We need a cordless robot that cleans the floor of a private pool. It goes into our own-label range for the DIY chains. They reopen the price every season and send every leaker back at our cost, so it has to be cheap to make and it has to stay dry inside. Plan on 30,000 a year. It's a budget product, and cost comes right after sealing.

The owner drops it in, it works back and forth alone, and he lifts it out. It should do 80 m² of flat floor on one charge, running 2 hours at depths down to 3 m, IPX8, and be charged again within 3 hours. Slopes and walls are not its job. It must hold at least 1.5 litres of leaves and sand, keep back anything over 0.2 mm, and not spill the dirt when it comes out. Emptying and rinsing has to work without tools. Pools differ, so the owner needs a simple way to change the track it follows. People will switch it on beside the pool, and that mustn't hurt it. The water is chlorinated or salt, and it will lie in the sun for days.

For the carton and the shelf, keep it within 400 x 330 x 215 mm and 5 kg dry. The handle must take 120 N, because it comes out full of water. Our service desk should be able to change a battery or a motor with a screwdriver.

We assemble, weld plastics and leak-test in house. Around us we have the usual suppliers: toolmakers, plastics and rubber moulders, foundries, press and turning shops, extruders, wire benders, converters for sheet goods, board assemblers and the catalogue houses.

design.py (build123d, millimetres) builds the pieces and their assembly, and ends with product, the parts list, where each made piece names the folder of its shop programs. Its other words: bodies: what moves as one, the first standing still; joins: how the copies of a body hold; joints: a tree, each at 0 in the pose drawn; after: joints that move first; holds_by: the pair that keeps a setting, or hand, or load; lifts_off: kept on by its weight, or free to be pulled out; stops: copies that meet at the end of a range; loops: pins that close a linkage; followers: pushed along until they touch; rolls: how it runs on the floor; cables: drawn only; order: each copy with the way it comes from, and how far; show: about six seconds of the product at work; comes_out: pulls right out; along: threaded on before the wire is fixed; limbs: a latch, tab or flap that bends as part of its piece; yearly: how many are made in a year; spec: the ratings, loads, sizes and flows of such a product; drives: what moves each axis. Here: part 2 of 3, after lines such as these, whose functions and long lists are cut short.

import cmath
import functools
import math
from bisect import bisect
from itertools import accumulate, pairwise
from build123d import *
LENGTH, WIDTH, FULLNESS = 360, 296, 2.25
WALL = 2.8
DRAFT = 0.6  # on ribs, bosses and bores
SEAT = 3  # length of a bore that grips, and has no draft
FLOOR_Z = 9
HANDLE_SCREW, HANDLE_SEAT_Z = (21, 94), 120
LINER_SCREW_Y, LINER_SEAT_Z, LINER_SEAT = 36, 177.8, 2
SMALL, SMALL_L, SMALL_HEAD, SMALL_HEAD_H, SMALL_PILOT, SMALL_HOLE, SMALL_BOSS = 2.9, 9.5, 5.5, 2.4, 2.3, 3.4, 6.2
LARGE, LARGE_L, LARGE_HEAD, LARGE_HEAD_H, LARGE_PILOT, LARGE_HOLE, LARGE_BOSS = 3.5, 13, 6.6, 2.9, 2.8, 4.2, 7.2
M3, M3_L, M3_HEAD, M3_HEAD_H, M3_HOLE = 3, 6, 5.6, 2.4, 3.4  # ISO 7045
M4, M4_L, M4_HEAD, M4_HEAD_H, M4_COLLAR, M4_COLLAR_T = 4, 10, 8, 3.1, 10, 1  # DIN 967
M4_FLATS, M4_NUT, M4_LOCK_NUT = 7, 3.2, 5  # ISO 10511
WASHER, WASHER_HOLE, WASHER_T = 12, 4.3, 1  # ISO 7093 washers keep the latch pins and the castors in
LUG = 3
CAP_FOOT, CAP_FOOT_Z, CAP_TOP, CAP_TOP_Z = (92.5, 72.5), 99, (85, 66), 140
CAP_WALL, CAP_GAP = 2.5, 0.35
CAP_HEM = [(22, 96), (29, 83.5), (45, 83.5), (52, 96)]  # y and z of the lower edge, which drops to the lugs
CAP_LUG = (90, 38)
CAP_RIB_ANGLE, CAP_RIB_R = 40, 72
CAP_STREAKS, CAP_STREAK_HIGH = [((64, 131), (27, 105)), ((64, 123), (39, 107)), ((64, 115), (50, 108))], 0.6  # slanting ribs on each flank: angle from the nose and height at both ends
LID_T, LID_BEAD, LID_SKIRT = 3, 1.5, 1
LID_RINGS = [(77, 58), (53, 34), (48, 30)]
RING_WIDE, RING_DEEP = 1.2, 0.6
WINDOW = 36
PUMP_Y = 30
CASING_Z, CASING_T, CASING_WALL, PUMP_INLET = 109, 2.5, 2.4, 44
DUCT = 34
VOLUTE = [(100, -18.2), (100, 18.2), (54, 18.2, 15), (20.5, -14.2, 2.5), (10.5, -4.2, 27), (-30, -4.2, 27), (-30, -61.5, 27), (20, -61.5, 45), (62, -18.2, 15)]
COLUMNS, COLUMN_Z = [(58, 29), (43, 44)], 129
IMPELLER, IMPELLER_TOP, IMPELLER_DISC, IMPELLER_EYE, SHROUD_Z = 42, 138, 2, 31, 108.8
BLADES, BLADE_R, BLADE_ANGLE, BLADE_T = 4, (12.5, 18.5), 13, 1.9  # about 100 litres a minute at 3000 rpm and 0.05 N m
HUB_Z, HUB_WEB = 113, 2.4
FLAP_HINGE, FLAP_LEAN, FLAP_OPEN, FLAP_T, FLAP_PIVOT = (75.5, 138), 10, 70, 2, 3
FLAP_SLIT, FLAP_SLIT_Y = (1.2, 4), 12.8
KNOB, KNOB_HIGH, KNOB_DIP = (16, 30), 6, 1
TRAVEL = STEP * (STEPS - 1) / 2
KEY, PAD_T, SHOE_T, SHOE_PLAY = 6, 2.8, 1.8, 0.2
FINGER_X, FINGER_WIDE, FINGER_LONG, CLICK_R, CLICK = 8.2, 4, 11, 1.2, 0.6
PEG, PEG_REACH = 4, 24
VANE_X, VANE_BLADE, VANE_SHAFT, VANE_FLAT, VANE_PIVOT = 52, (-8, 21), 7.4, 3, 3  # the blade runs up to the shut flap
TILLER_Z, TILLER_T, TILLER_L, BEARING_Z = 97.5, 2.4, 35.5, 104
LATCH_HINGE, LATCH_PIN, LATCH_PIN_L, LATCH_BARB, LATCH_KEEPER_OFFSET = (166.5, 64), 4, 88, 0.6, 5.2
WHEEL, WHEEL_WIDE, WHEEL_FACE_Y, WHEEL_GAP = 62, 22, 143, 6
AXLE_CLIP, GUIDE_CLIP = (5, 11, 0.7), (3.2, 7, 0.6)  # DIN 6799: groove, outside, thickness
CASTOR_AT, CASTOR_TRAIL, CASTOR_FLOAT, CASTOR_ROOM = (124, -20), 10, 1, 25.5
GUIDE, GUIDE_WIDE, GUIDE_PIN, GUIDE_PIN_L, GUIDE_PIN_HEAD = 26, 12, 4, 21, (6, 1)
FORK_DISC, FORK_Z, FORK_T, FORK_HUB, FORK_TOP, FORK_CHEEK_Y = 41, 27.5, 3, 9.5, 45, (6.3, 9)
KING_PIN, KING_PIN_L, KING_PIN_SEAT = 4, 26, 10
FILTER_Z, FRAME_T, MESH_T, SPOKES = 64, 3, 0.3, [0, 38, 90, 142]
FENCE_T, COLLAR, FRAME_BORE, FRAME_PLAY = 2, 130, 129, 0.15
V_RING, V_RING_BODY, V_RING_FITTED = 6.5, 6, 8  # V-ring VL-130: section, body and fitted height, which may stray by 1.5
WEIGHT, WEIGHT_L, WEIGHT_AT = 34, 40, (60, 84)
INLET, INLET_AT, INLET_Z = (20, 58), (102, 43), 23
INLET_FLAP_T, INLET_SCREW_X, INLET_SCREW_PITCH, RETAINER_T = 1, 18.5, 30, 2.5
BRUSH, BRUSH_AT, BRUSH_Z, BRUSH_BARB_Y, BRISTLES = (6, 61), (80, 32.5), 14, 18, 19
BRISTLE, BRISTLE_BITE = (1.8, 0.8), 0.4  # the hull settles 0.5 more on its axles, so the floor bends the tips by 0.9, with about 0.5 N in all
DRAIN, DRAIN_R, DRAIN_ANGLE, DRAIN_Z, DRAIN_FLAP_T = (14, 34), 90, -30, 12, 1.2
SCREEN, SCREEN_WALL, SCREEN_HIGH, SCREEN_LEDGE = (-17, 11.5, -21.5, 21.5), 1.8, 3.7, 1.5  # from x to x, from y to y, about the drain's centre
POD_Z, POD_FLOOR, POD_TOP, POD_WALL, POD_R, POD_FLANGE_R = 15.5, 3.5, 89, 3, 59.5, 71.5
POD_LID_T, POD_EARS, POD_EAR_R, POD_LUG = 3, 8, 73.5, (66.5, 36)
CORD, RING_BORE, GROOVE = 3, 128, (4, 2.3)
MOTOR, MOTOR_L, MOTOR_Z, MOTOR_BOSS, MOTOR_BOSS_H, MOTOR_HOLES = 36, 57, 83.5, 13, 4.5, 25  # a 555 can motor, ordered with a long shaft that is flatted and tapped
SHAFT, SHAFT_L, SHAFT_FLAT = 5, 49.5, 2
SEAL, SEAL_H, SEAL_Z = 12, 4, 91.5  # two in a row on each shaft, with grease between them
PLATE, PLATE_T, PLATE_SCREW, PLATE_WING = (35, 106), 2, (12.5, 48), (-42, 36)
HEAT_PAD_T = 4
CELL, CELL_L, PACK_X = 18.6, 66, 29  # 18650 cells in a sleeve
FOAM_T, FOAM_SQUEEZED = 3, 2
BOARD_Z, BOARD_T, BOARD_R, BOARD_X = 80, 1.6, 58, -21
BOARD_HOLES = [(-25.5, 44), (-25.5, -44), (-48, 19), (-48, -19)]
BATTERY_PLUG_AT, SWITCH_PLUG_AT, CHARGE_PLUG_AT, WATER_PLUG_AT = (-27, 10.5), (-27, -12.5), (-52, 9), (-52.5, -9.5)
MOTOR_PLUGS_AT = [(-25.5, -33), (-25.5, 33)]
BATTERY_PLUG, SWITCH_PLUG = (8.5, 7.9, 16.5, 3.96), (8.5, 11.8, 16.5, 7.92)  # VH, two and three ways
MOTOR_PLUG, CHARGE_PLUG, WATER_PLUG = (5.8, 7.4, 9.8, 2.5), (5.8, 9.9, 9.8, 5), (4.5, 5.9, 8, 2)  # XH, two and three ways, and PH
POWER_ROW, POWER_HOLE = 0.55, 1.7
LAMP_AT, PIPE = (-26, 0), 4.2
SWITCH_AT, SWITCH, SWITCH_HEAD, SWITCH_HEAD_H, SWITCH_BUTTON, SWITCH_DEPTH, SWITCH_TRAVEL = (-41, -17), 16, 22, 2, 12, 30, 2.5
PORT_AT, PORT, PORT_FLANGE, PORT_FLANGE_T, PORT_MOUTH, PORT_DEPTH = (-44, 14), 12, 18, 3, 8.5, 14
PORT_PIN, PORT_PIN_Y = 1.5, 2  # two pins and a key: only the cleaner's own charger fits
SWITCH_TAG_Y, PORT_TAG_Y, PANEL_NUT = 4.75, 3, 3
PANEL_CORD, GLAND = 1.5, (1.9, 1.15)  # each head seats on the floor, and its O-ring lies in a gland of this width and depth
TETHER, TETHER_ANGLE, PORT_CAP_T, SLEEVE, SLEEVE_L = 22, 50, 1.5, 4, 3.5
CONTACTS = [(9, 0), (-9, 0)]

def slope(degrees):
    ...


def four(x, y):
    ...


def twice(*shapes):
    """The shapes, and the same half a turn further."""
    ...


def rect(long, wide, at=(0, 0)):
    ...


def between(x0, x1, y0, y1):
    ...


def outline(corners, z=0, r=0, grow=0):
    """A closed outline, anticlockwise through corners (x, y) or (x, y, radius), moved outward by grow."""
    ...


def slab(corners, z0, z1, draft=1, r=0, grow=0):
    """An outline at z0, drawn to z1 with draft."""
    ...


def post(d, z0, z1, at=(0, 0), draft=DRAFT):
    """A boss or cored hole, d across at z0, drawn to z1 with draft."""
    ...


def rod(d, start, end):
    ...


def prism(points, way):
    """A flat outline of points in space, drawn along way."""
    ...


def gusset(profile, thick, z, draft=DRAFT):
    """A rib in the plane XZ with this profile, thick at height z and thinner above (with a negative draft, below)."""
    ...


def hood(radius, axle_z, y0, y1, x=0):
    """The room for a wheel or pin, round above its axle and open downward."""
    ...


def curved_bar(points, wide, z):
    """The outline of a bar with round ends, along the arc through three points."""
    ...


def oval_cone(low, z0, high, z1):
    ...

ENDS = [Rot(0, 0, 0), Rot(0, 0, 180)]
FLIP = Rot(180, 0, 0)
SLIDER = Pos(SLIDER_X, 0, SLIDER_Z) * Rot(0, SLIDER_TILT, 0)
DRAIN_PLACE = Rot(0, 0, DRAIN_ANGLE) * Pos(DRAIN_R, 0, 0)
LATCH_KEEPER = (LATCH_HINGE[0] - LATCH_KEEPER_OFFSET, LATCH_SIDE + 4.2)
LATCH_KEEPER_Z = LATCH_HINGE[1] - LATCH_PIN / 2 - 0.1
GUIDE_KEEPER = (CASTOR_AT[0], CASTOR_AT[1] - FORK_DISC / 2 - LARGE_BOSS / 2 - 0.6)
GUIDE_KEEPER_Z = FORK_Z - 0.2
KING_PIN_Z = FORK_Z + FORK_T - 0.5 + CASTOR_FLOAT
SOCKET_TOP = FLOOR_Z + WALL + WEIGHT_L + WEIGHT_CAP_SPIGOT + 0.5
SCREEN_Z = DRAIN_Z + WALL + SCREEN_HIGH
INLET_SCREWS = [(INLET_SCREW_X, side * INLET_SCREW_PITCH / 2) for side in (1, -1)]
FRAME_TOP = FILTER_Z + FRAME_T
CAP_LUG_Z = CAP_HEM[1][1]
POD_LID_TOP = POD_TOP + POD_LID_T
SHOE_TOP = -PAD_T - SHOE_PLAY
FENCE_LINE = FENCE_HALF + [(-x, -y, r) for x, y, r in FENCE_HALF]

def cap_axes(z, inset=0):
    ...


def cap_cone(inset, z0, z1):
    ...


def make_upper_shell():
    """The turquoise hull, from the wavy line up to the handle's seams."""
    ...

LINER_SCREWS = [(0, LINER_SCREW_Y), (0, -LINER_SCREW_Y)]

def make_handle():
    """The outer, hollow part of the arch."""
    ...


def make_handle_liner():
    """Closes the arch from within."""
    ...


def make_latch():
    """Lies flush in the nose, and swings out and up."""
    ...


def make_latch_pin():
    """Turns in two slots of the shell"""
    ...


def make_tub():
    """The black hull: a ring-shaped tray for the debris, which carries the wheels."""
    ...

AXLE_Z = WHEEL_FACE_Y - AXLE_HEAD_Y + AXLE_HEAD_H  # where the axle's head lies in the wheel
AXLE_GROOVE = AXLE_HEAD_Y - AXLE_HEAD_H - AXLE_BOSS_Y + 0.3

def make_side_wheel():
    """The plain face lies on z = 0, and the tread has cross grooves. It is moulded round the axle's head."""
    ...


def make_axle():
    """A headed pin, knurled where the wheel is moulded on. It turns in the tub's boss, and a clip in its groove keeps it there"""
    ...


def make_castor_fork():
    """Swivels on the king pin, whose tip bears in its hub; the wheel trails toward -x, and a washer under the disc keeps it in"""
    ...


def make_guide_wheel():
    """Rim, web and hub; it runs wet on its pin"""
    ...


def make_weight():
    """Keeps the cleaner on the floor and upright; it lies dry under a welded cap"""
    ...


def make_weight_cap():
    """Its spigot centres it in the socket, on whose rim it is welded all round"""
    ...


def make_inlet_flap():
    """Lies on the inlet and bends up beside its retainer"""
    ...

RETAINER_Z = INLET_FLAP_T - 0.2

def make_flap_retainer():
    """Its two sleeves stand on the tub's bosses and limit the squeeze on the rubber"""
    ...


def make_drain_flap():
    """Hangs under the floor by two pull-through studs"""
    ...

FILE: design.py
def make_brush_strip():
    """Drawn lying: x along the strip, y up from its seat in the tub"""
    thick, long = BRUSH[0] - 0.3, BRUSH[1] - 0.6
    barb = [(2.4, -1), (2.4, WALL), (3.2, WALL), (3.2, WALL + 0.6), (1, WALL + 3.5)]
    barb += [(-x, y) for x, y in barb[::-1]]
    with BuildPart() as brush:
        add([slab(between(-long / 2, long / 2, -4, 0), 0, side * thick / 2, 1, r=0.6) for side in (1, -1)])
        with BuildSketch():
            with Locations((BRUSH_BARB_Y, 0), (-BRUSH_BARB_Y, 0)):
                Polygon(*barb, align=None)
        extrude(amount=1.1, both=True)
        reach = BRUSH_Z + BRISTLE_BITE
        with BuildSketch():
            with Locations((0, -reach / 2 - 1)), GridLocations((long - 3) / (BRISTLES - 1), 0, BRISTLES, 1):
                SlotOverall(reach - 2, BRISTLE[0], rotation=90)
        extrude(amount=BRISTLE[1] / 2, both=True)
    return brush.part


def make_drain_mesh():
    """The filter's cloth, over a drain"""
    with BuildPart() as mesh:
        with BuildSketch():
            add(Face(outline(between(*SCREEN), r=4, grow=-1)))
        extrude(amount=MESH_T)
    return mesh.part


def make_drain_screen():
    """Moulded on its mesh and welded over a drain, so that the dirt stays in when the cleaner is lifted out"""
    edge = between(*SCREEN)
    with BuildPart() as window:
        add(slab(edge, 0, SCREEN_WALL + 1, -2, r=4, grow=-SCREEN_WALL - SCREEN_LEDGE))
        add(slab(rect(60, 2.4), -1, SCREEN_WALL + 2, 2), mode=Mode.SUBTRACT)
    with BuildPart() as screen:
        add(slab(edge, -SCREEN_HIGH, SCREEN_WALL, 1, r=4))
        add([slab(edge, -SCREEN_HIGH, 0, 1, r=4, grow=-SCREEN_WALL), window.part, make_drain_mesh()], mode=Mode.SUBTRACT)
    return screen.part


MESH_EDGE, MESH_BORE = -4.2, COLLAR + 11.6


def make_filter_mesh():
    """Woven polyester, 180 microns"""
    with BuildPart() as mesh:
        with BuildSketch():
            add(Face(outline(FENCE_LINE, grow=MESH_EDGE)))
            Circle(MESH_BORE / 2, mode=Mode.SUBTRACT)
        extrude(amount=MESH_T)
    return mesh.part


def make_filter_frame():
    """Moulded on the mesh; its skirts drop inside the debris room's wall and round the collar"""
    skirt, collar = -FENCE_T / 2 - 0.4, COLLAR + 2 * WALL + 1
    with BuildPart() as windows:
        add(slab(FENCE_LINE, -1, FRAME_T + 1, 0, grow=-9))
        add(post(MESH_BORE + 9, -2, FRAME_T + 2, draft=0), mode=Mode.SUBTRACT)
        add([Rot(0, 0, angle) * slab(rect(LENGTH, 6), -2, FRAME_T + 2, 0) for angle in SPOKES], mode=Mode.SUBTRACT)
    with BuildPart() as frame:
        add(slab(FENCE_LINE, 0, FRAME_T, 1, grow=FENCE_T / 2 + 0.3))
        add(slab(FENCE_LINE, 0, -3, 4, grow=skirt))
        add(slab(FENCE_LINE, 0, -3, -4, grow=skirt - 2), mode=Mode.SUBTRACT)
        add(post(collar + 4, 0, -3, draft=4))
        add([post(collar, 0, -3, draft=-4), post(FRAME_BORE, -1, FRAME_T + 1, draft=0)], mode=Mode.SUBTRACT)
        add(windows.part, mode=Mode.SUBTRACT)
        add(make_filter_mesh(), mode=Mode.SUBTRACT)
    return frame.part


# Cap and pumps


def under_hem(lift=0):
    """All that lies below the cap's lower edge."""
    edge = [*((-y, z) for y, z in CAP_HEM[::-1]), *CAP_HEM]
    return prism([(-150, y, z + lift) for y, z in [(-120, 0), (-120, edge[0][1]), *edge, (120, edge[0][1]), (120, 0)]], (300, 0, 0))


def cap_streaks():
    """The slanting ribs. Each has a ledge on top and runs out below it, so that it leaves the mould."""
    ribs = []
    for (first, top), (last, low) in CAP_STREAKS:
        rows = []
        for k in range(9):
            turn, z = math.radians(first + (last - first) * k / 8), top + (low - top) * k / 8
            corners = [(CAP_STREAK_HIGH, z), (-0.4, z + 0.8), (-0.4, z - 7.5)]
            rows.append([(a * math.cos(turn), b * math.sin(turn), h) for out, h in corners for a, b in [cap_axes(h, -out)]])
        ribs += [Solid.make_loft([Wire.make_polygon([(x, side * y, z) for x, y, z in row]) for row in rows]) for side in (1, -1)]
    return twice(*ribs)


def make_cap():
    """The black cone round the pumps, with an outlet window at each end."""
    with BuildPart() as room:
        add(cap_cone(CAP_WALL, CAP_LUG_Z - 5, CAP_TOP_Z + 5))
        rib = gusset([(CAP_RIB_R + 1, CASING_Z), (95, CASING_Z), (95, CAP_TOP_Z + 6), (CAP_RIB_R, CAP_TOP_Z + 6)], 1.2, CASING_Z, -DRAFT)
        add(twice(*(Rot(0, 0, side * CAP_RIB_ANGLE) * rib for side in (1, -1))), mode=Mode.SUBTRACT)  # the pump casing bears on these
    with BuildPart() as cap:
        add(cap_cone(0, CAP_LUG_Z - 2, CAP_TOP_Z))
        add(under_hem(), mode=Mode.SUBTRACT)
        add(cap_streaks())
        x, y = CAP_LUG
        for side in (1, -1):  # lugs with their gussets
            add(twice(slab(between(x - 18, x + 5.5, side * y - 6.5, side * y + 6.5), CAP_LUG_Z, CAP_LUG_Z + LUG, 1, r=4)))
            web = [(x - 18, CAP_LUG_Z + 1), (x + 2, CAP_LUG_Z + 1), (x + 2, CAP_LUG_Z + LUG + 0.5), (x - 13, CAP_LUG_Z + 11), (x - 18, CAP_LUG_Z + 11)]
            add(twice(*(Pos(0, side * y + off, 0) * gusset(web, 1.4, CAP_LUG_Z) for off in (5.2, -5.2))))
        add(room.part, mode=Mode.SUBTRACT)
        add([post(LARGE_HOLE, CAP_LUG_Z - 1, CAP_LUG_Z + LUG + 1, at, 0) for at in four(*CAP_LUG)], mode=Mode.SUBTRACT)
        window = [(WINDOW / 2 + 0.7, CAP_TOP_Z + 5), (-WINDOW / 2 - 0.7, CAP_TOP_Z + 5), (-WINDOW / 2, CASING_Z, 2), (WINDOW / 2, CASING_Z, 2)]
        add(twice(Plane.YZ * slab(window, 70, 100, 0)), mode=Mode.SUBTRACT)
    return cap.part


COLUMN_SPOTS = COLUMNS + [(-x, -y) for x, y in COLUMNS]
COLUMN_TOP = COLUMN_Z + 2
PUMPS = [(0, -PUMP_Y), (0, PUMP_Y)]
SOCKET_Z = CAP_TOP_Z - 3.5


def make_cap_lid():
    """The cap's top, with a bead at its edge and three ring grooves."""
    top, low = CAP_TOP_Z + LID_T, CAP_TOP_Z - LID_SKIRT
    a, b = (axis + LID_BEAD + 0.2 for axis in CAP_TOP)
    with BuildPart() as lid:
        with BuildSketch(Plane.XY.offset(low)):
            Ellipse(a, b)
        with BuildSketch(Plane.XY.offset(top)):
            Ellipse(a - 0.2, b - 0.2)
        loft()
        fillet(lid.edges().group_by(Axis.Z)[-1], 2.2)
        add(cap_cone(-0.25, low - 1, CAP_TOP_Z), mode=Mode.SUBTRACT)
        with BuildSketch(Plane.XY.offset(top)):
            for a, b in LID_RINGS:
                Ellipse(a + RING_WIDE / 2, b + RING_WIDE / 2)
                Ellipse(a - RING_WIDE / 2, b - RING_WIDE / 2, mode=Mode.SUBTRACT)
        extrude(amount=-RING_DEEP, mode=Mode.SUBTRACT)
        # bosses, the vanes' upper bearings and the flaps' stops
        add([post(SMALL_BOSS, CAP_TOP_Z + 1, COLUMN_TOP, at) for at in COLUMN_SPOTS])
        add([post(SMALL_PILOT, COLUMN_TOP, CAP_TOP_Z + 0.2, at) for at in COLUMN_SPOTS], mode=Mode.SUBTRACT)
        add(twice(post(VANE_PIVOT + 3.4, CAP_TOP_Z + 1, SOCKET_Z, (VANE_X, 0))))
        add(twice(post(VANE_PIVOT + 0.4, SOCKET_Z, CAP_TOP_Z, (VANE_X, 0))), mode=Mode.SUBTRACT)
        reach, opened = 6, math.radians(FLAP_LEAN + FLAP_OPEN)
        stop_z = FLAP_HINGE[1] - reach / math.tan(opened) + FLAP_T / 2 / math.sin(opened)
        add(twice(slab(between(FLAP_HINGE[0] + reach, FLAP_HINGE[0] + reach + 1.6, -5, 5), stop_z, CAP_TOP_Z + 1, -1)))
    return lid.part


FLAP = Pos(FLAP_HINGE[0], 0, FLAP_HINGE[1]) * Rot(0, -FLAP_LEAN, 0)


def make_pump_casing():
    """Two volutes on one floor, each leading to a window of the cap"""
    floor, top = CASING_Z - CASING_T, CAP_TOP_Z - 0.1
    with BuildPart() as volute:
        add(slab(VOLUTE, CASING_Z - 1, top, DRAFT, grow=CASING_WALL / 2))
        add(slab(VOLUTE, CASING_Z - 1, top, -DRAFT, grow=-CASING_WALL / 2), mode=Mode.SUBTRACT)
        # the rim on which the outlet flap rests
        face = [(FLAP * Pos(-FLAP_T / 2, 0, z)).position for z in (-30.3, -3)]
        jamb = [(face[0].X, face[0].Z), (face[1].X, face[1].Z), (face[1].X - 2, face[1].Z), (face[1].X - 2.5, face[0].Z)]
        add([Pos(0, side * DUCT / 2, 0) * gusset(jamb, 2.6, CASING_Z) for side in (1, -1)])
        sill = (FLAP * Pos(-FLAP_T / 2, 0, -26.5)).position
        add(prism([(x, -DUCT / 2, z) for x, z in [jamb[0], (sill.X, sill.Z), (sill.X - 1.2, sill.Z), (sill.X - 5, face[0].Z)]], (0, DUCT, 0)))
        x, z = FLAP_HINGE
        add(Pos(x, 0, z + 5) * FLIP * hood(FLAP_PIVOT / 2 + 0.15, 4.85, -30, 30), mode=Mode.SUBTRACT)
        add(cap_cone(CAP_WALL + 0.5, floor, CAP_TOP_Z), mode=Mode.INTERSECT)
    with BuildPart() as casing:
        add(oval_cone(cap_axes(CASING_Z, CAP_WALL + 0.25), floor, cap_axes(CASING_Z, CAP_WALL + 0.3), CASING_Z))
        add(twice(volute.part))
        add([post(SMALL_HEAD + 5.4, CASING_Z - 1, COLUMN_TOP, at, 1) for at in COLUMN_SPOTS])
        add([post(LARGE_BOSS + 0.3, CASING_Z - 1, POD_LID_TOP, at) for at in four(*POD_LUG)])
        add(twice(post(VANE_SHAFT + 4, CASING_Z - 1, BEARING_Z, (VANE_X, 0))))
        holes = [post(SMALL_HEAD + 1.5, floor, COLUMN_Z, at, 1) for at in COLUMN_SPOTS]
        holes += [post(SMALL_HOLE, COLUMN_Z - 1, COLUMN_TOP, at, 0) for at in COLUMN_SPOTS]
        holes += [post(LARGE_PILOT, POD_LID_TOP, floor, at) for at in four(*POD_LUG)]
        holes += twice(post(VANE_SHAFT + 0.3, BEARING_Z, CASING_Z, (VANE_X, 0), -DRAFT))
        holes += [post(PUMP_INLET + 0.4, floor, CASING_Z, at, 4) for at in PUMPS]
        add(holes, mode=Mode.SUBTRACT)
    return casing.part


def make_outlet_flap():
    """Hangs from its pivots, which lie on the y axis"""
    half, long = DUCT / 2 - 0.4, FLAP_HINGE[1] - CASING_Z - 0.4
    with BuildPart() as flap:
        with BuildSketch(Plane.YZ):
            add(Face(outline([(half, 0), (-half, 0), (-half, -long, 2), (half, -long, 2)])))
        extrude(amount=FLAP_T / 2, both=True)
        with BuildSketch(Plane.XZ):
            Circle(FLAP_PIVOT / 2)
        extrude(amount=half + 3.4, both=True)
        with BuildSketch(Plane.YZ), Locations((FLAP_SLIT_Y, 0), (-FLAP_SLIT_Y, 0)):
            SlotOverall(2 * FLAP_SLIT[1], FLAP_SLIT[0], rotation=90)
        extrude(amount=FLAP_PIVOT, both=True, mode=Mode.SUBTRACT)
    return flap.part


VANE_Z, VANE_END = CASING_Z + 0.3, TILLER_Z + TILLER_T


def vane_flat(grow, z0, z1):
    """The flatted end of the vane's shaft."""
    return post(VANE_SHAFT + 2 * grow, z0, z1, draft=0) & slab(between(-VANE_FLAT - grow, 9, -9, 9), z0, z1, 0)


def make_jet_vane():
    """Stands in the outlet duct and skews the jet"""
    journal_end = BEARING_Z - 0.3
    with BuildPart() as vane:
        add(slab(between(*VANE_BLADE, -1.15, 1.15), VANE_Z, SOCKET_Z - 0.4, DRAFT, r=1))
        add([post(VANE_SHAFT + 4, VANE_Z, VANE_Z + 1.5, draft=20), post(VANE_PIVOT + 0.5, VANE_Z, CAP_TOP_Z - 0.6)])
        add([post(VANE_SHAFT + 2 * (VANE_Z - journal_end) * slope(DRAFT), VANE_Z, journal_end), vane_flat(0, VANE_END, journal_end)])
        add(post(SMALL_PILOT, VANE_END, VANE_Z - 0.8), mode=Mode.SUBTRACT)
    return vane.part


def make_tiller():
    """Keyed to the vane; the slider's peg runs in its fork"""
    slot, fork = PEG / 2 + 0.2, PEG / 2 + 2.6
    with BuildPart() as tiller:
        with BuildSketch(Plane.XY.offset(TILLER_Z)):
            add(Face(outline(between(0, TILLER_L, -fork, fork), r=1)))
            with Locations((TILLER_L, 0)):
                SlotOverall(16, 2 * slot, mode=Mode.SUBTRACT)
        extrude(amount=TILLER_T)
        add(post(VANE_SHAFT + 4.4, TILLER_Z, BEARING_Z - 0.4, draft=1))
        add([vane_flat(0.08, VANE_END, BEARING_Z), post(SMALL_HOLE, TILLER_Z, BEARING_Z, draft=0)], mode=Mode.SUBTRACT)
    return tiller.part


KEY_END = SHOE_TOP - 1


def make_slider():
    """The red knob; z = 0 is the floor of its recess."""
    saddle = (KNOB[1] / 2) ** 2 / (2 * KNOB_DIP)
    with BuildPart() as knob:
        add(slab(rect(*KNOB), 0, KNOB_HIGH + 1, 4, r=6.5))
        add(rod(2 * saddle, (-20, 0, KNOB_HIGH - KNOB_DIP + saddle), (20, 0, KNOB_HIGH - KNOB_DIP + saddle)), mode=Mode.SUBTRACT)
        fillet(knob.faces().sort_by(Axis.Z)[-1].edges(), 2.4)
        add(slab(rect(*KNOB), 0, KNOB_HIGH - KNOB_DIP - 2, 4, r=6.5, grow=-2.1), mode=Mode.SUBTRACT)
        add(slab(rect(KEY, KEY), KEY_END, KNOB_HIGH - KNOB_DIP - 1, -DRAFT, r=0.6, grow=-0.05))
        add(post(SMALL_PILOT, KEY_END, SHOE_TOP - 2 * SHOE_T + SMALL_L + 0.7), mode=Mode.SUBTRACT)
    return knob.part


def make_slider_shoe():
    """Runs under the deck: it covers the slot, its spring finger clicks into the detents, and its peg moves the tiller"""
    low, inner, outer, half = SHOE_TOP - SHOE_T, FINGER_X - FINGER_WIDE / 2, FINGER_X + FINGER_WIDE / 2, KNOB[1] / 2 + 1
    with BuildPart() as shoe:
        with BuildSketch(Plane.XY.offset(low)):
            edge, cover = inner - 1.2, KEY / 2 + 2 * TRAVEL + 1
            plate = [(outer, half, 2), (edge, half, 1), (edge, cover, 2), (-edge, cover, 2), (-9, half, 3), (-9, -half, 3), (-edge, -cover, 2), (edge, -cover, 2)]
            plate += [(edge, FINGER_LONG, 0.55), (inner, FINGER_LONG, 0.55), (inner, -2, 1), (outer, -2, 1)]
            add(Face(outline(plate)))
        extrude(amount=SHOE_T)
        with BuildSketch(Plane.XY.offset(low)):
            add(Face(outline(between(-PEG_REACH - 3, inner - 1.5, -4.5, 4.5), r=3)))
        extrude(amount=-SHOE_T)
        add(post(PEG, low, 1, (-PEG_REACH, 0), DRAFT))
        click_z = -PAD_T + CLICK - CLICK_R
        add(rod(2 * CLICK_R, (inner + 0.3, 0, click_z), (outer - 0.3, 0, click_z)))
        add([slab(rect(KEY + 0.1, KEY + 0.1), KEY_END, 0, 0, r=0.4), post(SMALL_HOLE, low - SHOE_T, 0, draft=0)], mode=Mode.SUBTRACT)
    return shoe.part


def shaft_end(grow, z0, z1, draft=0):
    """The motor shaft where it has its flat."""
    return post(SHAFT + 2 * grow, z0, z1, draft=draft) & slab(between(-9, SHAFT_FLAT + grow, -9, 9), z0, z1, draft)


SHAFT_TOP = MOTOR_Z + SHAFT_L
BLADE_EDGE = BLADE_T - 0.6


def make_impeller():
    """Upper disc, hub and backward-curved blades; it turns anticlockwise, seen from above"""
    under = IMPELLER_TOP - IMPELLER_DISC
    eye, tip = BLADE_R
    spiral = [cmath.rect(r, -math.log(r / eye) / slope(BLADE_ANGLE)) for r in (eye, math.sqrt(eye * tip), tip)]
    line = [(p.real, p.imag) for p in spiral]
    with BuildPart() as blade:
        loft([Face(curved_bar(line, BLADE_T, under + 0.5)), Face(curved_bar(line, BLADE_EDGE, SHROUD_Z))], ruled=True)
    with BuildPart() as impeller:
        add([post(IMPELLER, under, IMPELLER_TOP, draft=1), post(12, under, HUB_Z, draft=3.5)])
        with PolarLocations(0, BLADES):
            add(blade.part)
        holes = [post(M3_HEAD + 1.2, IMPELLER_TOP, SHAFT_TOP + HUB_WEB, draft=2), post(M3_HOLE, SHAFT_TOP, IMPELLER_TOP, draft=0)]
        add([*holes, shaft_end(0.04, SHAFT_TOP - SEAT, SHAFT_TOP), shaft_end(0.04, SHAFT_TOP - SEAT, SHROUD_Z - 3, -DRAFT), post(SHAFT + 1.4, HUB_Z, HUB_Z + 0.8, draft=40)], mode=Mode.SUBTRACT)
    return impeller.part


def make_impeller_shroud():
    """The lower disc with the eye, welded to the blades, whose tips centre its rim"""
    r, eye, low, tips = IMPELLER / 2, IMPELLER_EYE / 2, SHROUD_Z - IMPELLER_DISC, BLADE_R[1] + BLADE_EDGE / 2 + 0.1
    rim = [(r, SHROUD_Z), (r - 0.05, SHROUD_Z + 1), (tips + 0.4, SHROUD_Z + 1), (tips, SHROUD_Z)]
    with BuildPart() as shroud:
        with BuildSketch(Plane.XZ):
            Polygon((eye, SHROUD_Z), (eye + 0.2, low - 3), (eye + 1.9, low - 3), (eye + 2.1, low), (r - 0.05, low), *rim, align=None)
        revolve(axis=Axis.Z)
    return shroud.part


# The sealed pod

POD_INSIDE = POD_Z + POD_FLOOR
POD_MOUTH = POD_R + (POD_TOP - POD_INSIDE) * slope(1)
POD_EAR_SPOTS = [(POD_EAR_R * math.cos(a), POD_EAR_R * math.sin(a)) for a in (2 * math.pi * k / POD_EARS for k in range(POD_EARS))]
PLATE_TOP = MOTOR_Z + PLATE_T
TETHER_AT = (PORT_AT[0] + TETHER * math.cos(math.radians(TETHER_ANGLE)), PORT_AT[1] + TETHER * math.sin(math.radians(TETHER_ANGLE)))
PORT_FACE = POD_Z - PORT_FLANGE_T
V_RING_TOP = FRAME_TOP + V_RING_FITTED
SEALED_HOLES = [(SWITCH, SWITCH_AT), (PORT, PORT_AT), *((M4, at) for at in CONTACTS)]
TETHER_Z = POD_Z - SLEEVE_L
PACK_Z = POD_INSIDE + FOAM_SQUEEZED
PACK_ROW = PACK_X + CELL * math.sqrt(3) / 2
PACK_CELLS = [(PACK_X, -1.5 * CELL), (PACK_ROW, -CELL), (PACK_ROW, CELL), (PACK_X, 1.5 * CELL)]
PACK_OUTLINE = [(x, y, 0.5) for x, y in PACK_CELLS]


def pod_outside(z):
    return POD_R + POD_WALL + (z - POD_INSIDE) * slope(1)


def make_pod_cup():
    """Holds the battery; switch, port, lamp and water contacts pass through its floor"""
    mean, (wide, deep), flange = (RING_BORE + CORD) / 2, GROOVE, POD_TOP - 4.2
    groove = [(mean + wide / 2, POD_TOP), (mean + wide / 2 - 0.1, POD_TOP - deep), (mean - wide / 2 + 0.1, POD_TOP - deep), (mean - wide / 2, POD_TOP)]
    with BuildPart() as cup:
        with BuildSketch(Plane.XZ):
            add(Face(outline([(0, POD_Z), (pod_outside(POD_Z), POD_Z, 4), (pod_outside(flange), flange, 1), (POD_FLANGE_R - 0.1, flange), (POD_FLANGE_R, POD_TOP), *groove, (POD_MOUTH, POD_TOP), (POD_R, POD_INSIDE, 1), (0, POD_INSIDE)])))
        revolve(axis=Axis.Z)
        # screw ears, whose ribs back the V-ring
        rib = gusset([(pod_outside(V_RING_TOP) - 1, V_RING_TOP), (POD_EAR_R - 4.5, V_RING_TOP), (POD_EAR_R - 2.2, POD_TOP - 12), (POD_EAR_R - 2.2, flange + 1), (pod_outside(flange) - 1, flange + 1)], 1.8, flange, -DRAFT)
        ear = post(LARGE_BOSS + 0.3, POD_TOP, POD_TOP - LARGE_L, (POD_EAR_R, 0))
        with PolarLocations(0, POD_EARS):
            add([ear, rib])
        add([post(LARGE_PILOT, POD_TOP, POD_TOP - LARGE_L + 2, at) for at in POD_EAR_SPOTS], mode=Mode.SUBTRACT)
        # the battery's cradle
        add([slab(between(PACK_X - CELL / 2 - 1.9, PACK_X - CELL / 2 - 0.3, -36, 36), POD_Z + 1, POD_INSIDE + 6.5, 1)])
        add([slab(rect(12, 1.8, (PACK_X, side * (2 * CELL + 1.2))), POD_Z + 1, POD_INSIDE + 20, DRAFT) for side in (1, -1)])
        add(post(SMALL_BOSS, POD_Z + 1, TETHER_Z + SMALL_L + 2.5, TETHER_AT))
        holes = [post(SMALL_PILOT, POD_Z, TETHER_Z + SMALL_L + 0.7, TETHER_AT)]
        holes += [post(d + 0.2, POD_Z, POD_INSIDE, at, -1) for d, at in [*SEALED_HOLES, (PIPE, LAMP_AT)]]
        holes += [post(d + 2 * GLAND[0], POD_Z, POD_Z + GLAND[1], at, 2) for d, at in SEALED_HOLES]
        add(holes, mode=Mode.SUBTRACT)
    return cup.part


def make_pod_lid():
    """Carries the motors, their seals and the board"""
    rib_top, mouth = POD_LID_TOP + 3.5, SEAL_Z + 2 * SEAL_H + 0.5
    with BuildPart() as lid:
        with BuildSketch(Plane.XY.offset(POD_TOP)):
            Circle(POD_FLANGE_R)
            with PolarLocations(POD_EAR_R - 3, POD_EARS):
                SlotCenterToCenter(6, LARGE_BOSS + 1.4)
            for x, y in four(*POD_LUG):
                SlotCenterPoint((x * 0.9, y * 0.9), (x, y), LARGE_BOSS + 3)
            with Locations(*POD_EAR_SPOTS, *four(*POD_LUG)):
                Circle(LARGE_HOLE / 2, mode=Mode.SUBTRACT)
        extrude(amount=POD_LID_T)
        add(post(2 * POD_MOUTH - 0.3, POD_TOP, POD_TOP - 2.5, draft=6) - post(2 * POD_MOUTH - 4.5, POD_TOP, POD_TOP - 2.5, draft=-6))  # spigot
        add([slab(rect(124, 1.8, (0, y)), POD_TOP + 1, rib_top, 1) for y in (-12, 12)] + [slab(rect(1.8, 116, (x, 0)), POD_TOP + 1, rib_top, 1) for x in (-24, 24)])
        add([post(SEAL + 5, POD_TOP + 1, mouth, at) for at in PUMPS] + [post(MOTOR_BOSS + 4.4, POD_TOP + 1, PLATE_TOP, at) for at in PUMPS])
        add([post(SMALL_BOSS, POD_TOP + 1, z, at) for at in four(*PLATE_SCREW) for z in (PLATE_TOP, rib_top)])
        add([post(SMALL_BOSS, POD_TOP + 1, BOARD_Z, at) for at in BOARD_HOLES])
        add([slab(rect(12, 1.8, (PACK_X, side * (2 * CELL + 1.2))), POD_TOP + 1, POD_TOP - 10, 1) for side in (1, -1)])  # hold the battery
        holes = [post(SMALL_PILOT, PLATE_TOP, MOTOR_Z + SMALL_L + 0.7, at) for at in four(*PLATE_SCREW)]
        holes += [post(SMALL_PILOT, BOARD_Z, POD_TOP, at) for at in BOARD_HOLES]
        for at in PUMPS:  # the seals' seat and the motor's pilot, in line
            holes += [post(SEAL, SEAL_Z, mouth, at, 0), post(SEAL + 0.8, mouth, mouth - 0.7, at, 32), post(SHAFT + 1.5, POD_TOP - 1, mouth, at, 0)]
            holes += [post(MOTOR_BOSS + 0.2, POD_TOP, PLATE_TOP, at, 0), post(MOTOR_BOSS + 0.9, PLATE_TOP, PLATE_TOP + 0.6, at, 36)]
        add(holes, mode=Mode.SUBTRACT)
    return lid.part


MOTOR_SCREWS = four(MOTOR_HOLES / 2, PUMP_Y)
PLATE_CORNER = 4

def make_motor_plate():
    """Takes the screws of both motors, so that none passes through the lid, and spreads their heat under the pad"""
    (x, y), (wing_x, wing_y) = (size / 2 for size in PLATE), PLATE_WING
    with BuildPart() as plate:
        with BuildSketch():
            add(Face(outline([(x, y), (-x, y), (-x, wing_y), (wing_x, wing_y), (wing_x, -wing_y), (-x, -wing_y), (-x, -y), (x, -y)], r=PLATE_CORNER)))
            with Locations(*PUMPS):
                Circle(MOTOR_BOSS / 2 + 0.15, mode=Mode.SUBTRACT)
            with Locations(*MOTOR_SCREWS, *four(*PLATE_SCREW)):
                Circle(M3_HOLE / 2, mode=Mode.SUBTRACT)
        extrude(amount=PLATE_T)
    return plate.part


def make_heat_pad():
    """Squeezed by an eighth between the motor plate and the lid, which the pumps' water washes: at 10 W the motors stay about 30 K over the pool"""
    x, y, (wing_x, wing_y) = PLATE[0] / 2 - 0.5, PUMP_Y - MOTOR_BOSS / 2 - 3.2, PLATE_WING
    with BuildPart() as pad:
        with BuildSketch():
            add(Face(outline([(x, y), (-x, y), (-x, wing_y), (wing_x, wing_y), (wing_x, -wing_y), (-x, -wing_y), (-x, -y), (x, -y)], r=PLATE_CORNER)))
        extrude(amount=HEAT_PAD_T)
    return pad.part


def make_battery_pad():
    """Self-adhesive foam, squeezed by a third"""
    with BuildPart() as pad:
        with BuildSketch():
            add(Face(outline(PACK_OUTLINE, grow=CELL / 2 - 2)))
        extrude(amount=FOAM_T)
    return pad.part


BOARD_CORNER_Y = math.sqrt(BOARD_R**2 - BOARD_X**2)
BOARD_HOLE = 3.2


def make_main_board():
    """It hangs under the pod's lid with its parts downward"""
    with BuildPart() as board:
        with BuildSketch():
            with BuildLine():
                edge = ThreePointArc((BOARD_X, BOARD_CORNER_Y), (-BOARD_R, 0), (BOARD_X, -BOARD_CORNER_Y))
                Line(edge @ 1, edge @ 0)
            make_face()
            with Locations(*BOARD_HOLES):
                Circle(BOARD_HOLE / 2, mode=Mode.SUBTRACT)
            for (x, y), plug in ((BATTERY_PLUG_AT, BATTERY_PLUG), (SWITCH_PLUG_AT, SWITCH_PLUG)):
                with Locations((x + POWER_ROW, -y)), GridLocations(0, plug[3], 1, 2):
                    Circle(POWER_HOLE / 2, mode=Mode.SUBTRACT)
        extrude(amount=BOARD_T)
    return board.part


def make_light_pipe():
    """Leads the board's lamp to the pod's floor; z = 0 is the floor's outside"""
    tip = BOARD_Z - BOARD_T - 2.5 - POD_Z
    with BuildPart() as pipe:
        with BuildSketch(Plane.XZ):
            Polygon((0, -1.2), (PIPE / 2 + 1.75, -1.2), (PIPE / 2 + 1.8, 0), (PIPE / 2, 0), (PIPE / 2 - tip * slope(DRAFT), tip), (0, tip), align=None)
        revolve(axis=Axis.Z)
    return pipe.part


def make_port_cap():
    """Plugs the charge port; its strap runs along x to an eye, which turns on a sleeve under a screw's head"""
    with BuildPart() as cap:
        with BuildSketch():
            Circle(PORT_FLANGE / 2 - 1)
            with Locations((TETHER / 2 - 4.5, 0)):
                SlotOverall(TETHER + 19, 9)
        extrude(amount=-PORT_CAP_T)
        add(post(8.6, 0, POD_Z - PORT_FACE - 0.1, (TETHER, 0), 2))
        add([post(SLEEVE + 0.1, -PORT_CAP_T, SLEEVE_L, (TETHER, 0), 0), post(SMALL_HEAD + 0.4, TETHER_Z - PORT_FACE, -PORT_CAP_T, (TETHER, 0), -2)], mode=Mode.SUBTRACT)
        add(post(PORT_MOUTH + 0.6, 0, 4.5, draft=3))
        add(post(2 * PORT_PIN_Y + PORT_PIN + 0.5, 4.5, 0, draft=1), mode=Mode.SUBTRACT)
    return cap.part




def make_screw(d, length, head, head_h, point):
    """A pan head with a cross recess; the shank points to -z."""
    with BuildPart() as screw:
        with BuildSketch(Plane.XZ):
            tip = [(0, -length), (d / 10, -length), (d / 2, 0.8 * d - length)] if point else [(0, -length), (d / 2 - 0.35, -length), (d / 2, 0.35 - length)]
            Polygon(*tip, (d / 2, 0), (head / 2, 0), (head / 2, head_h * 0.55), (head / 3, head_h), (0, head_h), align=None)
        revolve(axis=Axis.Z)
        with BuildSketch(Plane.XY.offset(head_h)):
            Rectangle(head / 2, 0.7)
            Rectangle(0.7, head / 2)
        extrude(amount=-head_h / 2, mode=Mode.SUBTRACT)
    return screw.part


def make_ring(outer, bore, thick):
    with BuildPart() as washer:
        with BuildSketch():
            Circle(outer / 2)
            Circle(bore / 2, mode=Mode.SUBTRACT)
        extrude(amount=thick)
    return washer.part


def make_nut(flats, bore, thick):
    with BuildPart() as nut:
        with BuildSketch():
            RegularPolygon(flats / 2, 6, major_radius=False)
            Circle(bore / 2, mode=Mode.SUBTRACT)
        extrude(amount=thick)
    return nut.part


def make_lock_nut():
    with BuildPart() as nut:
        add([make_nut(M4_FLATS, M4, M4_NUT), post(M4_FLATS - 0.4, M4_NUT, M4_LOCK_NUT, draft=15)])
        Hole(M4 / 2)
    return nut.part


def make_water_contact():
    """A pan head screw with a collar, which covers its O-ring."""
    with BuildPart() as contact:
        add([make_screw(M4, M4_L, M4_HEAD, M4_HEAD_H, False), post(M4_COLLAR, 0, M4_COLLAR_T, draft=0)])
    return contact.part


def make_clip(groove, outside, thick):
    """An E-clip, open toward +x."""
    with BuildPart() as clip:
        with BuildSketch():
            Circle(outside / 2)
            Circle(groove / 2, mode=Mode.SUBTRACT)
            Rectangle(outside, 0.82 * groove, align=(Align.MIN, Align.CENTER), mode=Mode.SUBTRACT)
        extrude(amount=thick)
    return clip.part


GUIDE_PIN_Y = FORK_CHEEK_Y[1] + 0.2  # where its head and its clip stand


def make_guide_pin():
    """A clevis pin with a groove; its head bears on z = 0."""
    (head, high), (groove, _, thick) = GUIDE_PIN_HEAD, GUIDE_CLIP
    with BuildPart() as pin:
        add([make_pin(GUIDE_PIN, GUIDE_PIN_L), post(head, 0, -high, draft=0), post(GUIDE_PIN, 0, 1, draft=0)])
        add(Pos(0, 0, 2 * GUIDE_PIN_Y) * make_ring(head, groove, thick + 0.05), mode=Mode.SUBTRACT)
    return pin.part


def make_pin(d, length):
    with BuildPart() as pin:
        Cylinder(d / 2, length, align=(Align.CENTER, Align.CENTER, Align.MIN))
        chamfer(pin.edges().filter_by(GeomType.CIRCLE), d / 10)
    return pin.part


def make_o_ring(bore, cord):
    with BuildPart() as o_ring:
        Torus((bore + cord) / 2, cord / 2)
    return o_ring.part


def make_v_ring():
    """As fitted: stretched from a bore of 117 onto the pod, with its lip bent on the filter frame at z = 0."""
    r, back, foot = pod_outside(FRAME_TOP) - 0.1, V_RING_FITTED, V_RING_FITTED - V_RING_BODY
    with BuildPart() as v_ring:
        with BuildSketch(Plane.XZ):
            lip = [(r + 0.9, foot), (r + V_RING - 1, -0.2), (r + V_RING, -0.2), (r + V_RING, 0.6), (r + 2.2, foot + 1.2)]
            Polygon((r, foot + 1), *lip, (r + V_RING, foot + 1.8), (r + V_RING, back - 1), (r + V_RING - 1.5, back), (r + 0.1, back), align=None)
        revolve(axis=Axis.Z)
    return v_ring.part


MOTOR_TAGS = [(-13, -5), (-13, 5)]


def make_motor():
    """The can, with its face on z = 0."""
    with BuildPart() as motor:
        Cylinder(MOTOR / 2, MOTOR_L, align=(Align.CENTER, Align.CENTER, Align.MAX))
        fillet(motor.edges().filter_by(GeomType.CIRCLE), 1)
        add([post(MOTOR_BOSS, -MOTOR_L - 3.5, MOTOR_BOSS_H, draft=0)] + [slab(rect(0.6, 3, at), -MOTOR_L + 1, -MOTOR_L - 4, 0) for at in MOTOR_TAGS])
        chamfer(motor.edges().sort_by(Axis.Z)[-1], 0.5)
        add([post(SHAFT + 0.05, 1 - MOTOR_L, MOTOR_BOSS_H, draft=0)] + [post(M3, 0, -6, (side * MOTOR_HOLES / 2, 0), 0) for side in (1, -1)], mode=Mode.SUBTRACT)
    return motor.part


def make_motor_shaft():
    flat_from = HUB_Z - 1 - MOTOR_Z
    with BuildPart() as shaft:
        add([post(SHAFT, 1.1 - MOTOR_L, flat_from, draft=0), shaft_end(0, flat_from, SHAFT_L)])
        chamfer(shaft.edges().group_by(Axis.Z)[-1], 0.25)
        add(post(M3, SHAFT_L, SHAFT_L - 10, draft=0), mode=Mode.SUBTRACT)
    return shaft.part


def make_shaft_seal():
    """The air side lies on z = 0."""
    r, out = SHAFT / 2, SEAL / 2 + 0.1  # the rubber case is oversize for its seat
    with BuildPart() as seal:
        with BuildSketch(Plane.XZ):
            case = [(r + 0.4, 0), (out - 0.4, 0), (out, 0.6), (out, SEAL_H), (out - 0.9, SEAL_H), (out - 1, 1.2)]
            Polygon(*case, (r + 1.5, 1.2), (r + 1.7, SEAL_H - 0.5), (r + 0.9, SEAL_H - 0.3), (r, SEAL_H - 1), (r, SEAL_H - 1.4), (r + 0.8, 1.2), (r + 0.05, 0.4), align=None)
        revolve(axis=Axis.Z)
    return seal.part


PACK_LEADS_X = PACK_X - CELL / 2 + 1


def make_battery():
    """Six cells stand in two rows, with the protection board between the outer two."""
    with BuildPart() as pack:
        with BuildSketch():
            add(Face(outline(PACK_OUTLINE, grow=0.5)))
            with Locations(*PACK_CELLS, (PACK_X, CELL / 2), (PACK_X, -CELL / 2)):
                Circle(CELL / 2 + 0.05)
            add(Face(outline(between(PACK_LEADS_X, PACK_ROW + CELL / 2 - 3, -CELL / 2 - 3, CELL / 2 + 3))))
        extrude(amount=CELL_L)
    return pack.part


def make_plug(size):
    """A board socket with its keyed plug in it."""
    long, wide, high, _ = size
    with BuildPart() as plug:
        Box(long, wide, high * 0.7, align=(Align.CENTER, Align.CENTER, Align.MIN))
        Box(long - 1.4, wide - 1, high, align=(Align.CENTER, Align.CENTER, Align.MIN))
    return plug.part


def make_switch():
    """Its head bears on z = 0 and its barrel points to +z."""
    with BuildPart() as switch:
        add([post(SWITCH_HEAD, 0, -SWITCH_HEAD_H, draft=15), post(SWITCH, 0, 16, draft=0), post(SWITCH - 2, 0, SWITCH_DEPTH, draft=0)])
        with Locations((0, SWITCH_TAG_Y, SWITCH_DEPTH + 3), (0, -SWITCH_TAG_Y, SWITCH_DEPTH + 3)):
            Box(2.8, 0.5, 8)
        add(post(SWITCH_BUTTON + 0.2, -SWITCH_HEAD_H, SWITCH_TRAVEL + 0.5, draft=0), mode=Mode.SUBTRACT)
    return switch.part


def make_switch_button():
    with BuildPart() as button:
        add(post(SWITCH_BUTTON, 0.5, -SWITCH_HEAD_H - 0.3, draft=0))
        fillet(button.edges().sort_by(Axis.Z)[0], 0.25)
    return button.part


def make_charge_port():
    """Its flange bears on z = 0 and its neck points to +z."""
    with BuildPart() as port:
        add([post(PORT_FLANGE, 0, -PORT_FLANGE_T, draft=0), post(PORT, 0, PORT_DEPTH, draft=0)])
        add(post(PORT_MOUTH, -PORT_FLANGE_T, 8, draft=0), mode=Mode.SUBTRACT)
        add([post(PORT_PIN, 9, 0, (0, side * PORT_PIN_Y), 0) for side in (1, -1)])
        add(slab(rect(2.4, 2, (PORT_MOUTH / 2, 0)), 9, 2, 0))  # key
        with Locations((0, PORT_TAG_Y, PORT_DEPTH + 2), (0, -PORT_TAG_Y, PORT_DEPTH + 2)):
            Box(2.2, 0.4, 5)
    return port.part


TAG_T, TAG_L, TAG_RING, TAG_WIDE, TAG_EYE = 0.3, 12.25, 7, 3.5, 1.6


def make_solder_tag():
    with BuildPart() as tag:
        with BuildSketch():
            Circle(TAG_RING / 2)
            SlotCenterPoint((TAG_L / 2, 0), (TAG_L, 0), TAG_WIDE)
            Circle(M4 / 2 + 0.15, mode=Mode.SUBTRACT)
            with Locations((TAG_L, 0)):
                Circle(TAG_EYE / 2, mode=Mode.SUBTRACT)
        extrude(amount=TAG_T)
    return tag.part


# Assembly


def both(place=Location()):
    """This place, and the same at the other end."""
    return [end * place for end in ENDS]


def standing(spots, z):
    return [Pos(x, y, z) for x, y in spots]


def inverted(spots, z):
    return [Pos(x, y, z) * FLIP for x, y in spots]


ACROSS = Rot(90, 0, 0)
INLET_PLACE = Pos(*INLET_AT, INLET_Z)
GLAND_Z = POD_Z + GLAND[1] / 2
PAD_SQUEEZE = (FOAM_T - FOAM_SQUEEZED) / 2
PLUG_Z = BOARD_Z - BOARD_T
GUIDE_KEEPER_SPOTS = [GUIDE_KEEPER, (-GUIDE_KEEPER[0], -GUIDE_KEEPER[1])]
CASTOR_SPOTS = [CASTOR_AT, (-CASTOR_AT[0], -CASTOR_AT[1])]
GUIDES = [place * Pos(-CASTOR_TRAIL, 0, GUIDE / 2) * ACROSS for place in standing(CASTOR_SPOTS, 0)]
WHEELS = both(Pos(0, -WHEEL_FACE_Y, WHEEL / 2) * Rot(-90, 0, 0))

if __name__ == "__main__":
    large_screw = make_screw(LARGE, LARGE_L, LARGE_HEAD, LARGE_HEAD_H, True)
    small_screw = make_screw(SMALL, SMALL_L, SMALL_HEAD, SMALL_HEAD_H, True)
    machine_screw = make_screw(M3, M3_L, M3_HEAD, M3_HEAD_H, False)
    washer = make_ring(WASHER, WASHER_HOLE, WASHER_T)
    latch, latch_pin, weight, weight_cap = make_latch(), make_latch_pin(), make_weight(), make_weight_cap()
    side_wheel, axle, axle_clip = make_side_wheel(), make_axle(), make_clip(*AXLE_CLIP)
    king_pin, castor_fork, guide_wheel, guide_pin, guide_clip = make_pin(KING_PIN, KING_PIN_L), make_castor_fork(), make_guide_wheel(), make_guide_pin(), make_clip(*GUIDE_CLIP)
    drain_screen, drain_mesh = make_drain_screen(), make_drain_mesh()
    inlet_flap, flap_retainer, drain_flap, brush = make_inlet_flap(), make_flap_retainer(), make_drain_flap(), make_brush_strip()
    outlet_flap, jet_vane, tiller, slider, slider_shoe = make_outlet_flap(), make_jet_vane(), make_tiller(), make_slider(), make_slider_shoe()
    impeller, shroud, motor, motor_shaft, shaft_seal = make_impeller(), make_impeller_shroud(), make_motor(), make_motor_shaft(), make_shaft_seal()
    battery_pad, motor_plug = make_battery_pad(), make_plug(MOTOR_PLUG)
    contact, contact_ring, contact_nut, solder_tag = make_water_contact(), make_o_ring(M4, PANEL_CORD), make_lock_nut(), make_solder_tag()
    assembly = Compound(children=[
        Location() * make_tub(),  # Tub-1
        *[place * weight for place in standing(four(*WEIGHT_AT), FLOOR_Z + WALL)],  # Weight
        *[place * weight_cap for place in standing(four(*WEIGHT_AT), SOCKET_TOP)],  # Weight cap
        *[place * side_wheel for place in WHEELS],  # Side wheel
        *[place * Pos(0, 0, AXLE_Z) * axle for place in WHEELS],  # Axle
        *[place * Pos(0, 0, AXLE_Z + AXLE_GROOVE) * Rot(0, 0, 90) * axle_clip for place in WHEELS],  # Axle clip
        *[place * king_pin for place in standing(CASTOR_SPOTS, KING_PIN_Z)],  # King pin
        *[place * castor_fork for place in standing(CASTOR_SPOTS, 0)],  # Castor fork
        *[place * guide_wheel for place in GUIDES],  # Guide wheel
        *[place * Pos(0, 0, -GUIDE_PIN_Y) * guide_pin for place in GUIDES],  # Guide pin
        *[place * Pos(0, 0, GUIDE_PIN_Y) * Rot(0, 0, 90) * guide_clip for place in GUIDES],  # Guide clip
        *[place * washer for place in inverted(GUIDE_KEEPER_SPOTS, GUIDE_KEEPER_Z)],  # Guide washer
        *[place * large_screw for place in inverted(GUIDE_KEEPER_SPOTS, GUIDE_KEEPER_Z - WASHER_T)],  # Guide screw
        *[place * inlet_flap for place in both(INLET_PLACE)],  # Inlet flap
        *[place * flap_retainer for place in both(INLET_PLACE * Pos(INLET_SCREW_X, 0, RETAINER_Z))],  # Flap retainer
        *[end * place * small_screw for end in both(INLET_PLACE) for place in standing(INLET_SCREWS, RETAINER_Z + RETAINER_T)],  # Retainer screw
        *[place * drain_flap for place in both(DRAIN_PLACE * Pos(0, 0, DRAIN_Z))],  # Drain flap
        *[place * drain_screen for place in both(DRAIN_PLACE * Pos(0, 0, SCREEN_Z))],  # Drain screen
        *[place * drain_mesh for place in both(DRAIN_PLACE * Pos(0, 0, SCREEN_Z))],  # Drain mesh
        *[place * brush for place in both(Pos(*BRUSH_AT, BRUSH_Z) * Plane.YZ.location)],  # Brush strip
        Pos(0, 0, FILTER_Z) * make_filter_frame(),  # Filter frame-1
        Pos(0, 0, FILTER_Z) * make_filter_mesh(),  # Filter mesh-1
        Location() * make_upper_shell(),  # Upper shell-1
        Location() * make_handle(),  # Handle-1
        Location() * make_handle_liner(),  # Handle liner-1
        *[place * small_screw for place in inverted(LINER_SCREWS, LINER_SEAT_Z)],  # Liner screw
        *[place * large_screw for place in inverted(four(*HANDLE_SCREW), HANDLE_SEAT_Z - LUG)],  # Handle screw
        *[place * latch for place in both()],  # Latch
        *[place * latch_pin for place in both(Pos(LATCH_HINGE[0], 0, LATCH_HINGE[1]) * ACROSS)],  # Latch pin
        *[place * washer for place in inverted(four(*LATCH_KEEPER), LATCH_KEEPER_Z)],  # Latch washer
        *[place * large_screw for place in inverted(four(*LATCH_KEEPER), LATCH_KEEPER_Z - WASHER_T)],  # Latch screw
        *[place * slider for place in both(SLIDER)],  # Slider
        *[place * slider_shoe for place in both(SLIDER)],  # Slider shoe
        *[place * small_screw for place in both(SLIDER * Pos(0, 0, SHOE_TOP - 2 * SHOE_T) * FLIP)],  # Slider screw
        Location() * make_cap(),  # Cap-1
        Location() * make_cap_lid(),  # Cap lid-1
        Location() * make_pump_casing(),  # Pump casing-1
        *[place * small_screw for place in inverted(COLUMN_SPOTS, COLUMN_Z)],  # Casing screw
        *[place * large_screw for place in inverted(four(*CAP_LUG), CAP_LUG_Z)],  # Cap screw
        *[place * outlet_flap for place in both(FLAP)],  # Outlet flap
        *[place * jet_vane for place in both(Pos(VANE_X, 0, 0))],  # Jet vane
        *[place * tiller for place in both(Pos(VANE_X, 0, 0))],  # Tiller
        *[place * small_screw for place in both(Pos(VANE_X, 0, TILLER_Z) * FLIP)],  # Tiller screw
        *[place * impeller for place in standing(PUMPS, 0)],  # Impeller
        *[place * shroud for place in standing(PUMPS, 0)],  # Impeller shroud
        *[place * machine_screw for place in standing(PUMPS, SHAFT_TOP + HUB_WEB)],  # Impeller screw
        Location() * make_pod_lid(),  # Pod lid-1
        *[place * large_screw for place in inverted(four(*POD_LUG), POD_TOP)],  # Lug screw
        *[place * shaft_seal for place in standing(PUMPS, SEAL_Z) + standing(PUMPS, SEAL_Z + SEAL_H)],  # Shaft seal
        *[place * motor for place in standing(PUMPS, MOTOR_Z)],  # Pump motor
        *[place * motor_shaft for place in standing(PUMPS, MOTOR_Z)],  # Motor shaft
        Pos(0, 0, MOTOR_Z) * make_motor_plate(),  # Motor plate-1
        Pos(0, 0, (PLATE_TOP + POD_TOP - HEAT_PAD_T) / 2) * make_heat_pad(),  # Heat pad-1
        *[place * machine_screw for place in standing(MOTOR_SCREWS, PLATE_TOP)],  # Motor screw
        *[place * small_screw for place in inverted(four(*PLATE_SCREW), MOTOR_Z)],  # Plate screw
        Pos(0, 0, BOARD_Z) * FLIP * make_main_board(),  # Main board-1
        *[place * small_screw for place in inverted(BOARD_HOLES, PLUG_Z)],  # Board screw
        Pos(*BATTERY_PLUG_AT, PLUG_Z) * FLIP * make_plug(BATTERY_PLUG),  # Battery plug-1
        Pos(*SWITCH_PLUG_AT, PLUG_Z) * FLIP * make_plug(SWITCH_PLUG),  # Switch plug-1
        *[place * motor_plug for place in inverted(MOTOR_PLUGS_AT, PLUG_Z)],  # Motor plug
        Pos(*CHARGE_PLUG_AT, PLUG_Z) * FLIP * make_plug(CHARGE_PLUG),  # Charge plug-1
        Pos(*WATER_PLUG_AT, PLUG_Z) * FLIP * make_plug(WATER_PLUG),  # Water plug-1
        Location() * make_pod_cup(),  # Pod cup-1
        Pos(0, 0, POD_TOP - GROOVE[1] / 2) * make_o_ring(RING_BORE, CORD),  # Pod O-ring-1
        Pos(0, 0, FRAME_TOP) * make_v_ring(),  # V-ring-1
        *[place * large_screw for place in standing(POD_EAR_SPOTS, POD_LID_TOP)],  # Pod screw
        Pos(0, 0, PACK_Z) * make_battery(),  # Battery pack-1
        *[Pos(0, 0, z - PAD_SQUEEZE) * battery_pad for z in (POD_INSIDE, PACK_Z + CELL_L)],  # Battery pad
        Pos(*SWITCH_AT, POD_Z) * make_switch(),  # Power switch-1
        Pos(*SWITCH_AT, POD_Z) * make_switch_button(),  # Switch button-1
        Pos(*SWITCH_AT, GLAND_Z) * make_o_ring(SWITCH, PANEL_CORD),  # Switch O-ring-1
        Pos(*SWITCH_AT, POD_INSIDE) * make_nut(SWITCH + 4, SWITCH, PANEL_NUT),  # Switch nut-1
        Pos(*PORT_AT, POD_Z) * make_charge_port(),  # Charge port-1
        Pos(*PORT_AT, GLAND_Z) * make_o_ring(PORT, PANEL_CORD),  # Port O-ring-1
        Pos(*PORT_AT, POD_INSIDE) * make_nut(PORT + 4, PORT, PANEL_NUT),  # Port nut-1
        Pos(*PORT_AT, PORT_FACE) * Rot(0, 0, TETHER_ANGLE) * make_port_cap(),  # Port cap-1
        Pos(*TETHER_AT, TETHER_Z) * make_ring(SLEEVE, M3, SLEEVE_L),  # Tether sleeve-1
        Pos(*TETHER_AT, TETHER_Z) * FLIP * small_screw,  # Tether screw-1
        Pos(*LAMP_AT, POD_Z) * make_light_pipe(),  # Light pipe-1
        *[place * contact for place in inverted(CONTACTS, POD_Z)],  # Water contact
        *[place * contact_ring for place in standing(CONTACTS, GLAND_Z)],  # Contact O-ring
        *[place * Rot(0, 0, -90) * solder_tag for place in standing(CONTACTS, POD_INSIDE)],  # Solder tag
        *[place * contact_nut for place in standing(CONTACTS, POD_INSIDE + TAG_T)],  # Contact nut
    ])


def copies(name, count):
    return [f"{name}-{k + 1}" for k in range(count)]


def ones(*names):
    return [f"{name}-1" for name in names]


def made(name, material, finish, **more):
    return {name: {"folder": name.lower().replace(" ", "_"), "material": material, "finish": finish, **more}}


def stainless(standard, *names):
    return {name: {"bought": standard, "material": "stainless steel 316", "finish": "stainless steel"} for name in names}


def thread(male, d, pitch, z0, z1, x=0):
    return {"male": male, "d": d, "pitch": pitch, "from": [x, 0, z0], "to": [x, 0, z1]}


def put(way, travel, *names, **more):
    return {"put": list(names), "from": list(way), "travel": travel, **more}


def hinge(name, on, at, axis, **more):
    return {"name": name, "type": "hinge", "on": on, "moves": name, "at": list(at), "axis": list(axis), **more}


def limbs(name, piece, place, low, high, root, axis, reach, **more):
    """The part of a piece between two corners, which bends about an axis through its root; one at each end."""
    return [
        {"name": f"{name} {k + 1}", "of": f"{piece}-{k + 1}", "box": [low, high], "at": list((at * Pos(root)).position), "axis": list(Vector(axis).transform(Plane(at).reverse_transform, True)), "range": [0, reach], **more}
        for k, at in enumerate(both(place))
    ]


def lead(d, colour, *points):
    return {"d": d, "finish": f"{colour} plastic", "through": [["top", list(at), list(way)] for at, way in points]}


def hank(low, high, way, *spots):
    """A lead's slack: upright legs at these spots, joined by half turns at two heights. The first leg rises (1) or falls (-1)."""
    points = []
    for here, there in pairwise(spots):
        across, crest = Vector(there) - Vector(here), high if way > 0 else low
        z = crest - way * across.length / 2
        points += [((*here, z), (0, 0, way)), (Vector(*here, crest) + across / 2, across.normalized()), ((*there, z), (0, 0, -way))]
        way = -way
    return points


def pole(at, plug, side):
    return at[0], at[1] + side * plug[3] / 2


def plugged(at, plug, side):
    """Where a lead enters its plug, from below."""
    return (*pole(at, plug, side), PLUG_Z - plug[2]), UP


TURQUOISE, BLACK, RED, WHITE, GREY = "#58c3d8 plastic", "#23262b plastic", "#e8443a plastic", "#f2f2ee plastic", "#8d9298 plastic"
UP, DOWN = (0, 0, 1), (0, 0, -1)
SIDES = [(1, 1), (2, -1)]  # the number of a copy, and the sign of its end
PUMP_MOTOR = "brushed DC motor 555, 12 V 16 W 3000 rpm, with suppression capacitors and a 316 shaft case-hardened at low temperature"
POWER_SWITCH = "sealed latching push switch 16 mm, 12 V 5 A, IP68"

POLES = [("red", 1), ("black", -1)]
SWITCH_TAG_Z, PORT_TAG_Z = POD_Z + SWITCH_DEPTH + 7, POD_Z + PORT_DEPTH + 4.5
SWITCH_SLACK = {1: (25, 65, [(-51.5, -19), (-47, -31), (-37, -40)]), -1: (31, 62, [(-41, -33), (-33, -25), (-22, -21)])}  # the heights of each lead's turns, and its legs
PORT_SLACK = {1: [(-36, 24), (-40, 36), (-48, 26)], -1: [(-34, 16), (-33, 5), (-43, 2.5)]}
PLUGS = [*ones("Battery plug", "Switch plug", "Charge plug", "Water plug"), *copies("Motor plug", 2)]
CATCHES = [("catch a", 1), ("catch b", -1)]  # the two fingers of each latch

product = {
    "name": "Cordless underwater pool floor cleaning robot",
    "yearly": 30000,
    "pieces": {
        **made("Upper shell", "ASA", TURQUOISE),
        **made("Handle", "ASA", TURQUOISE),
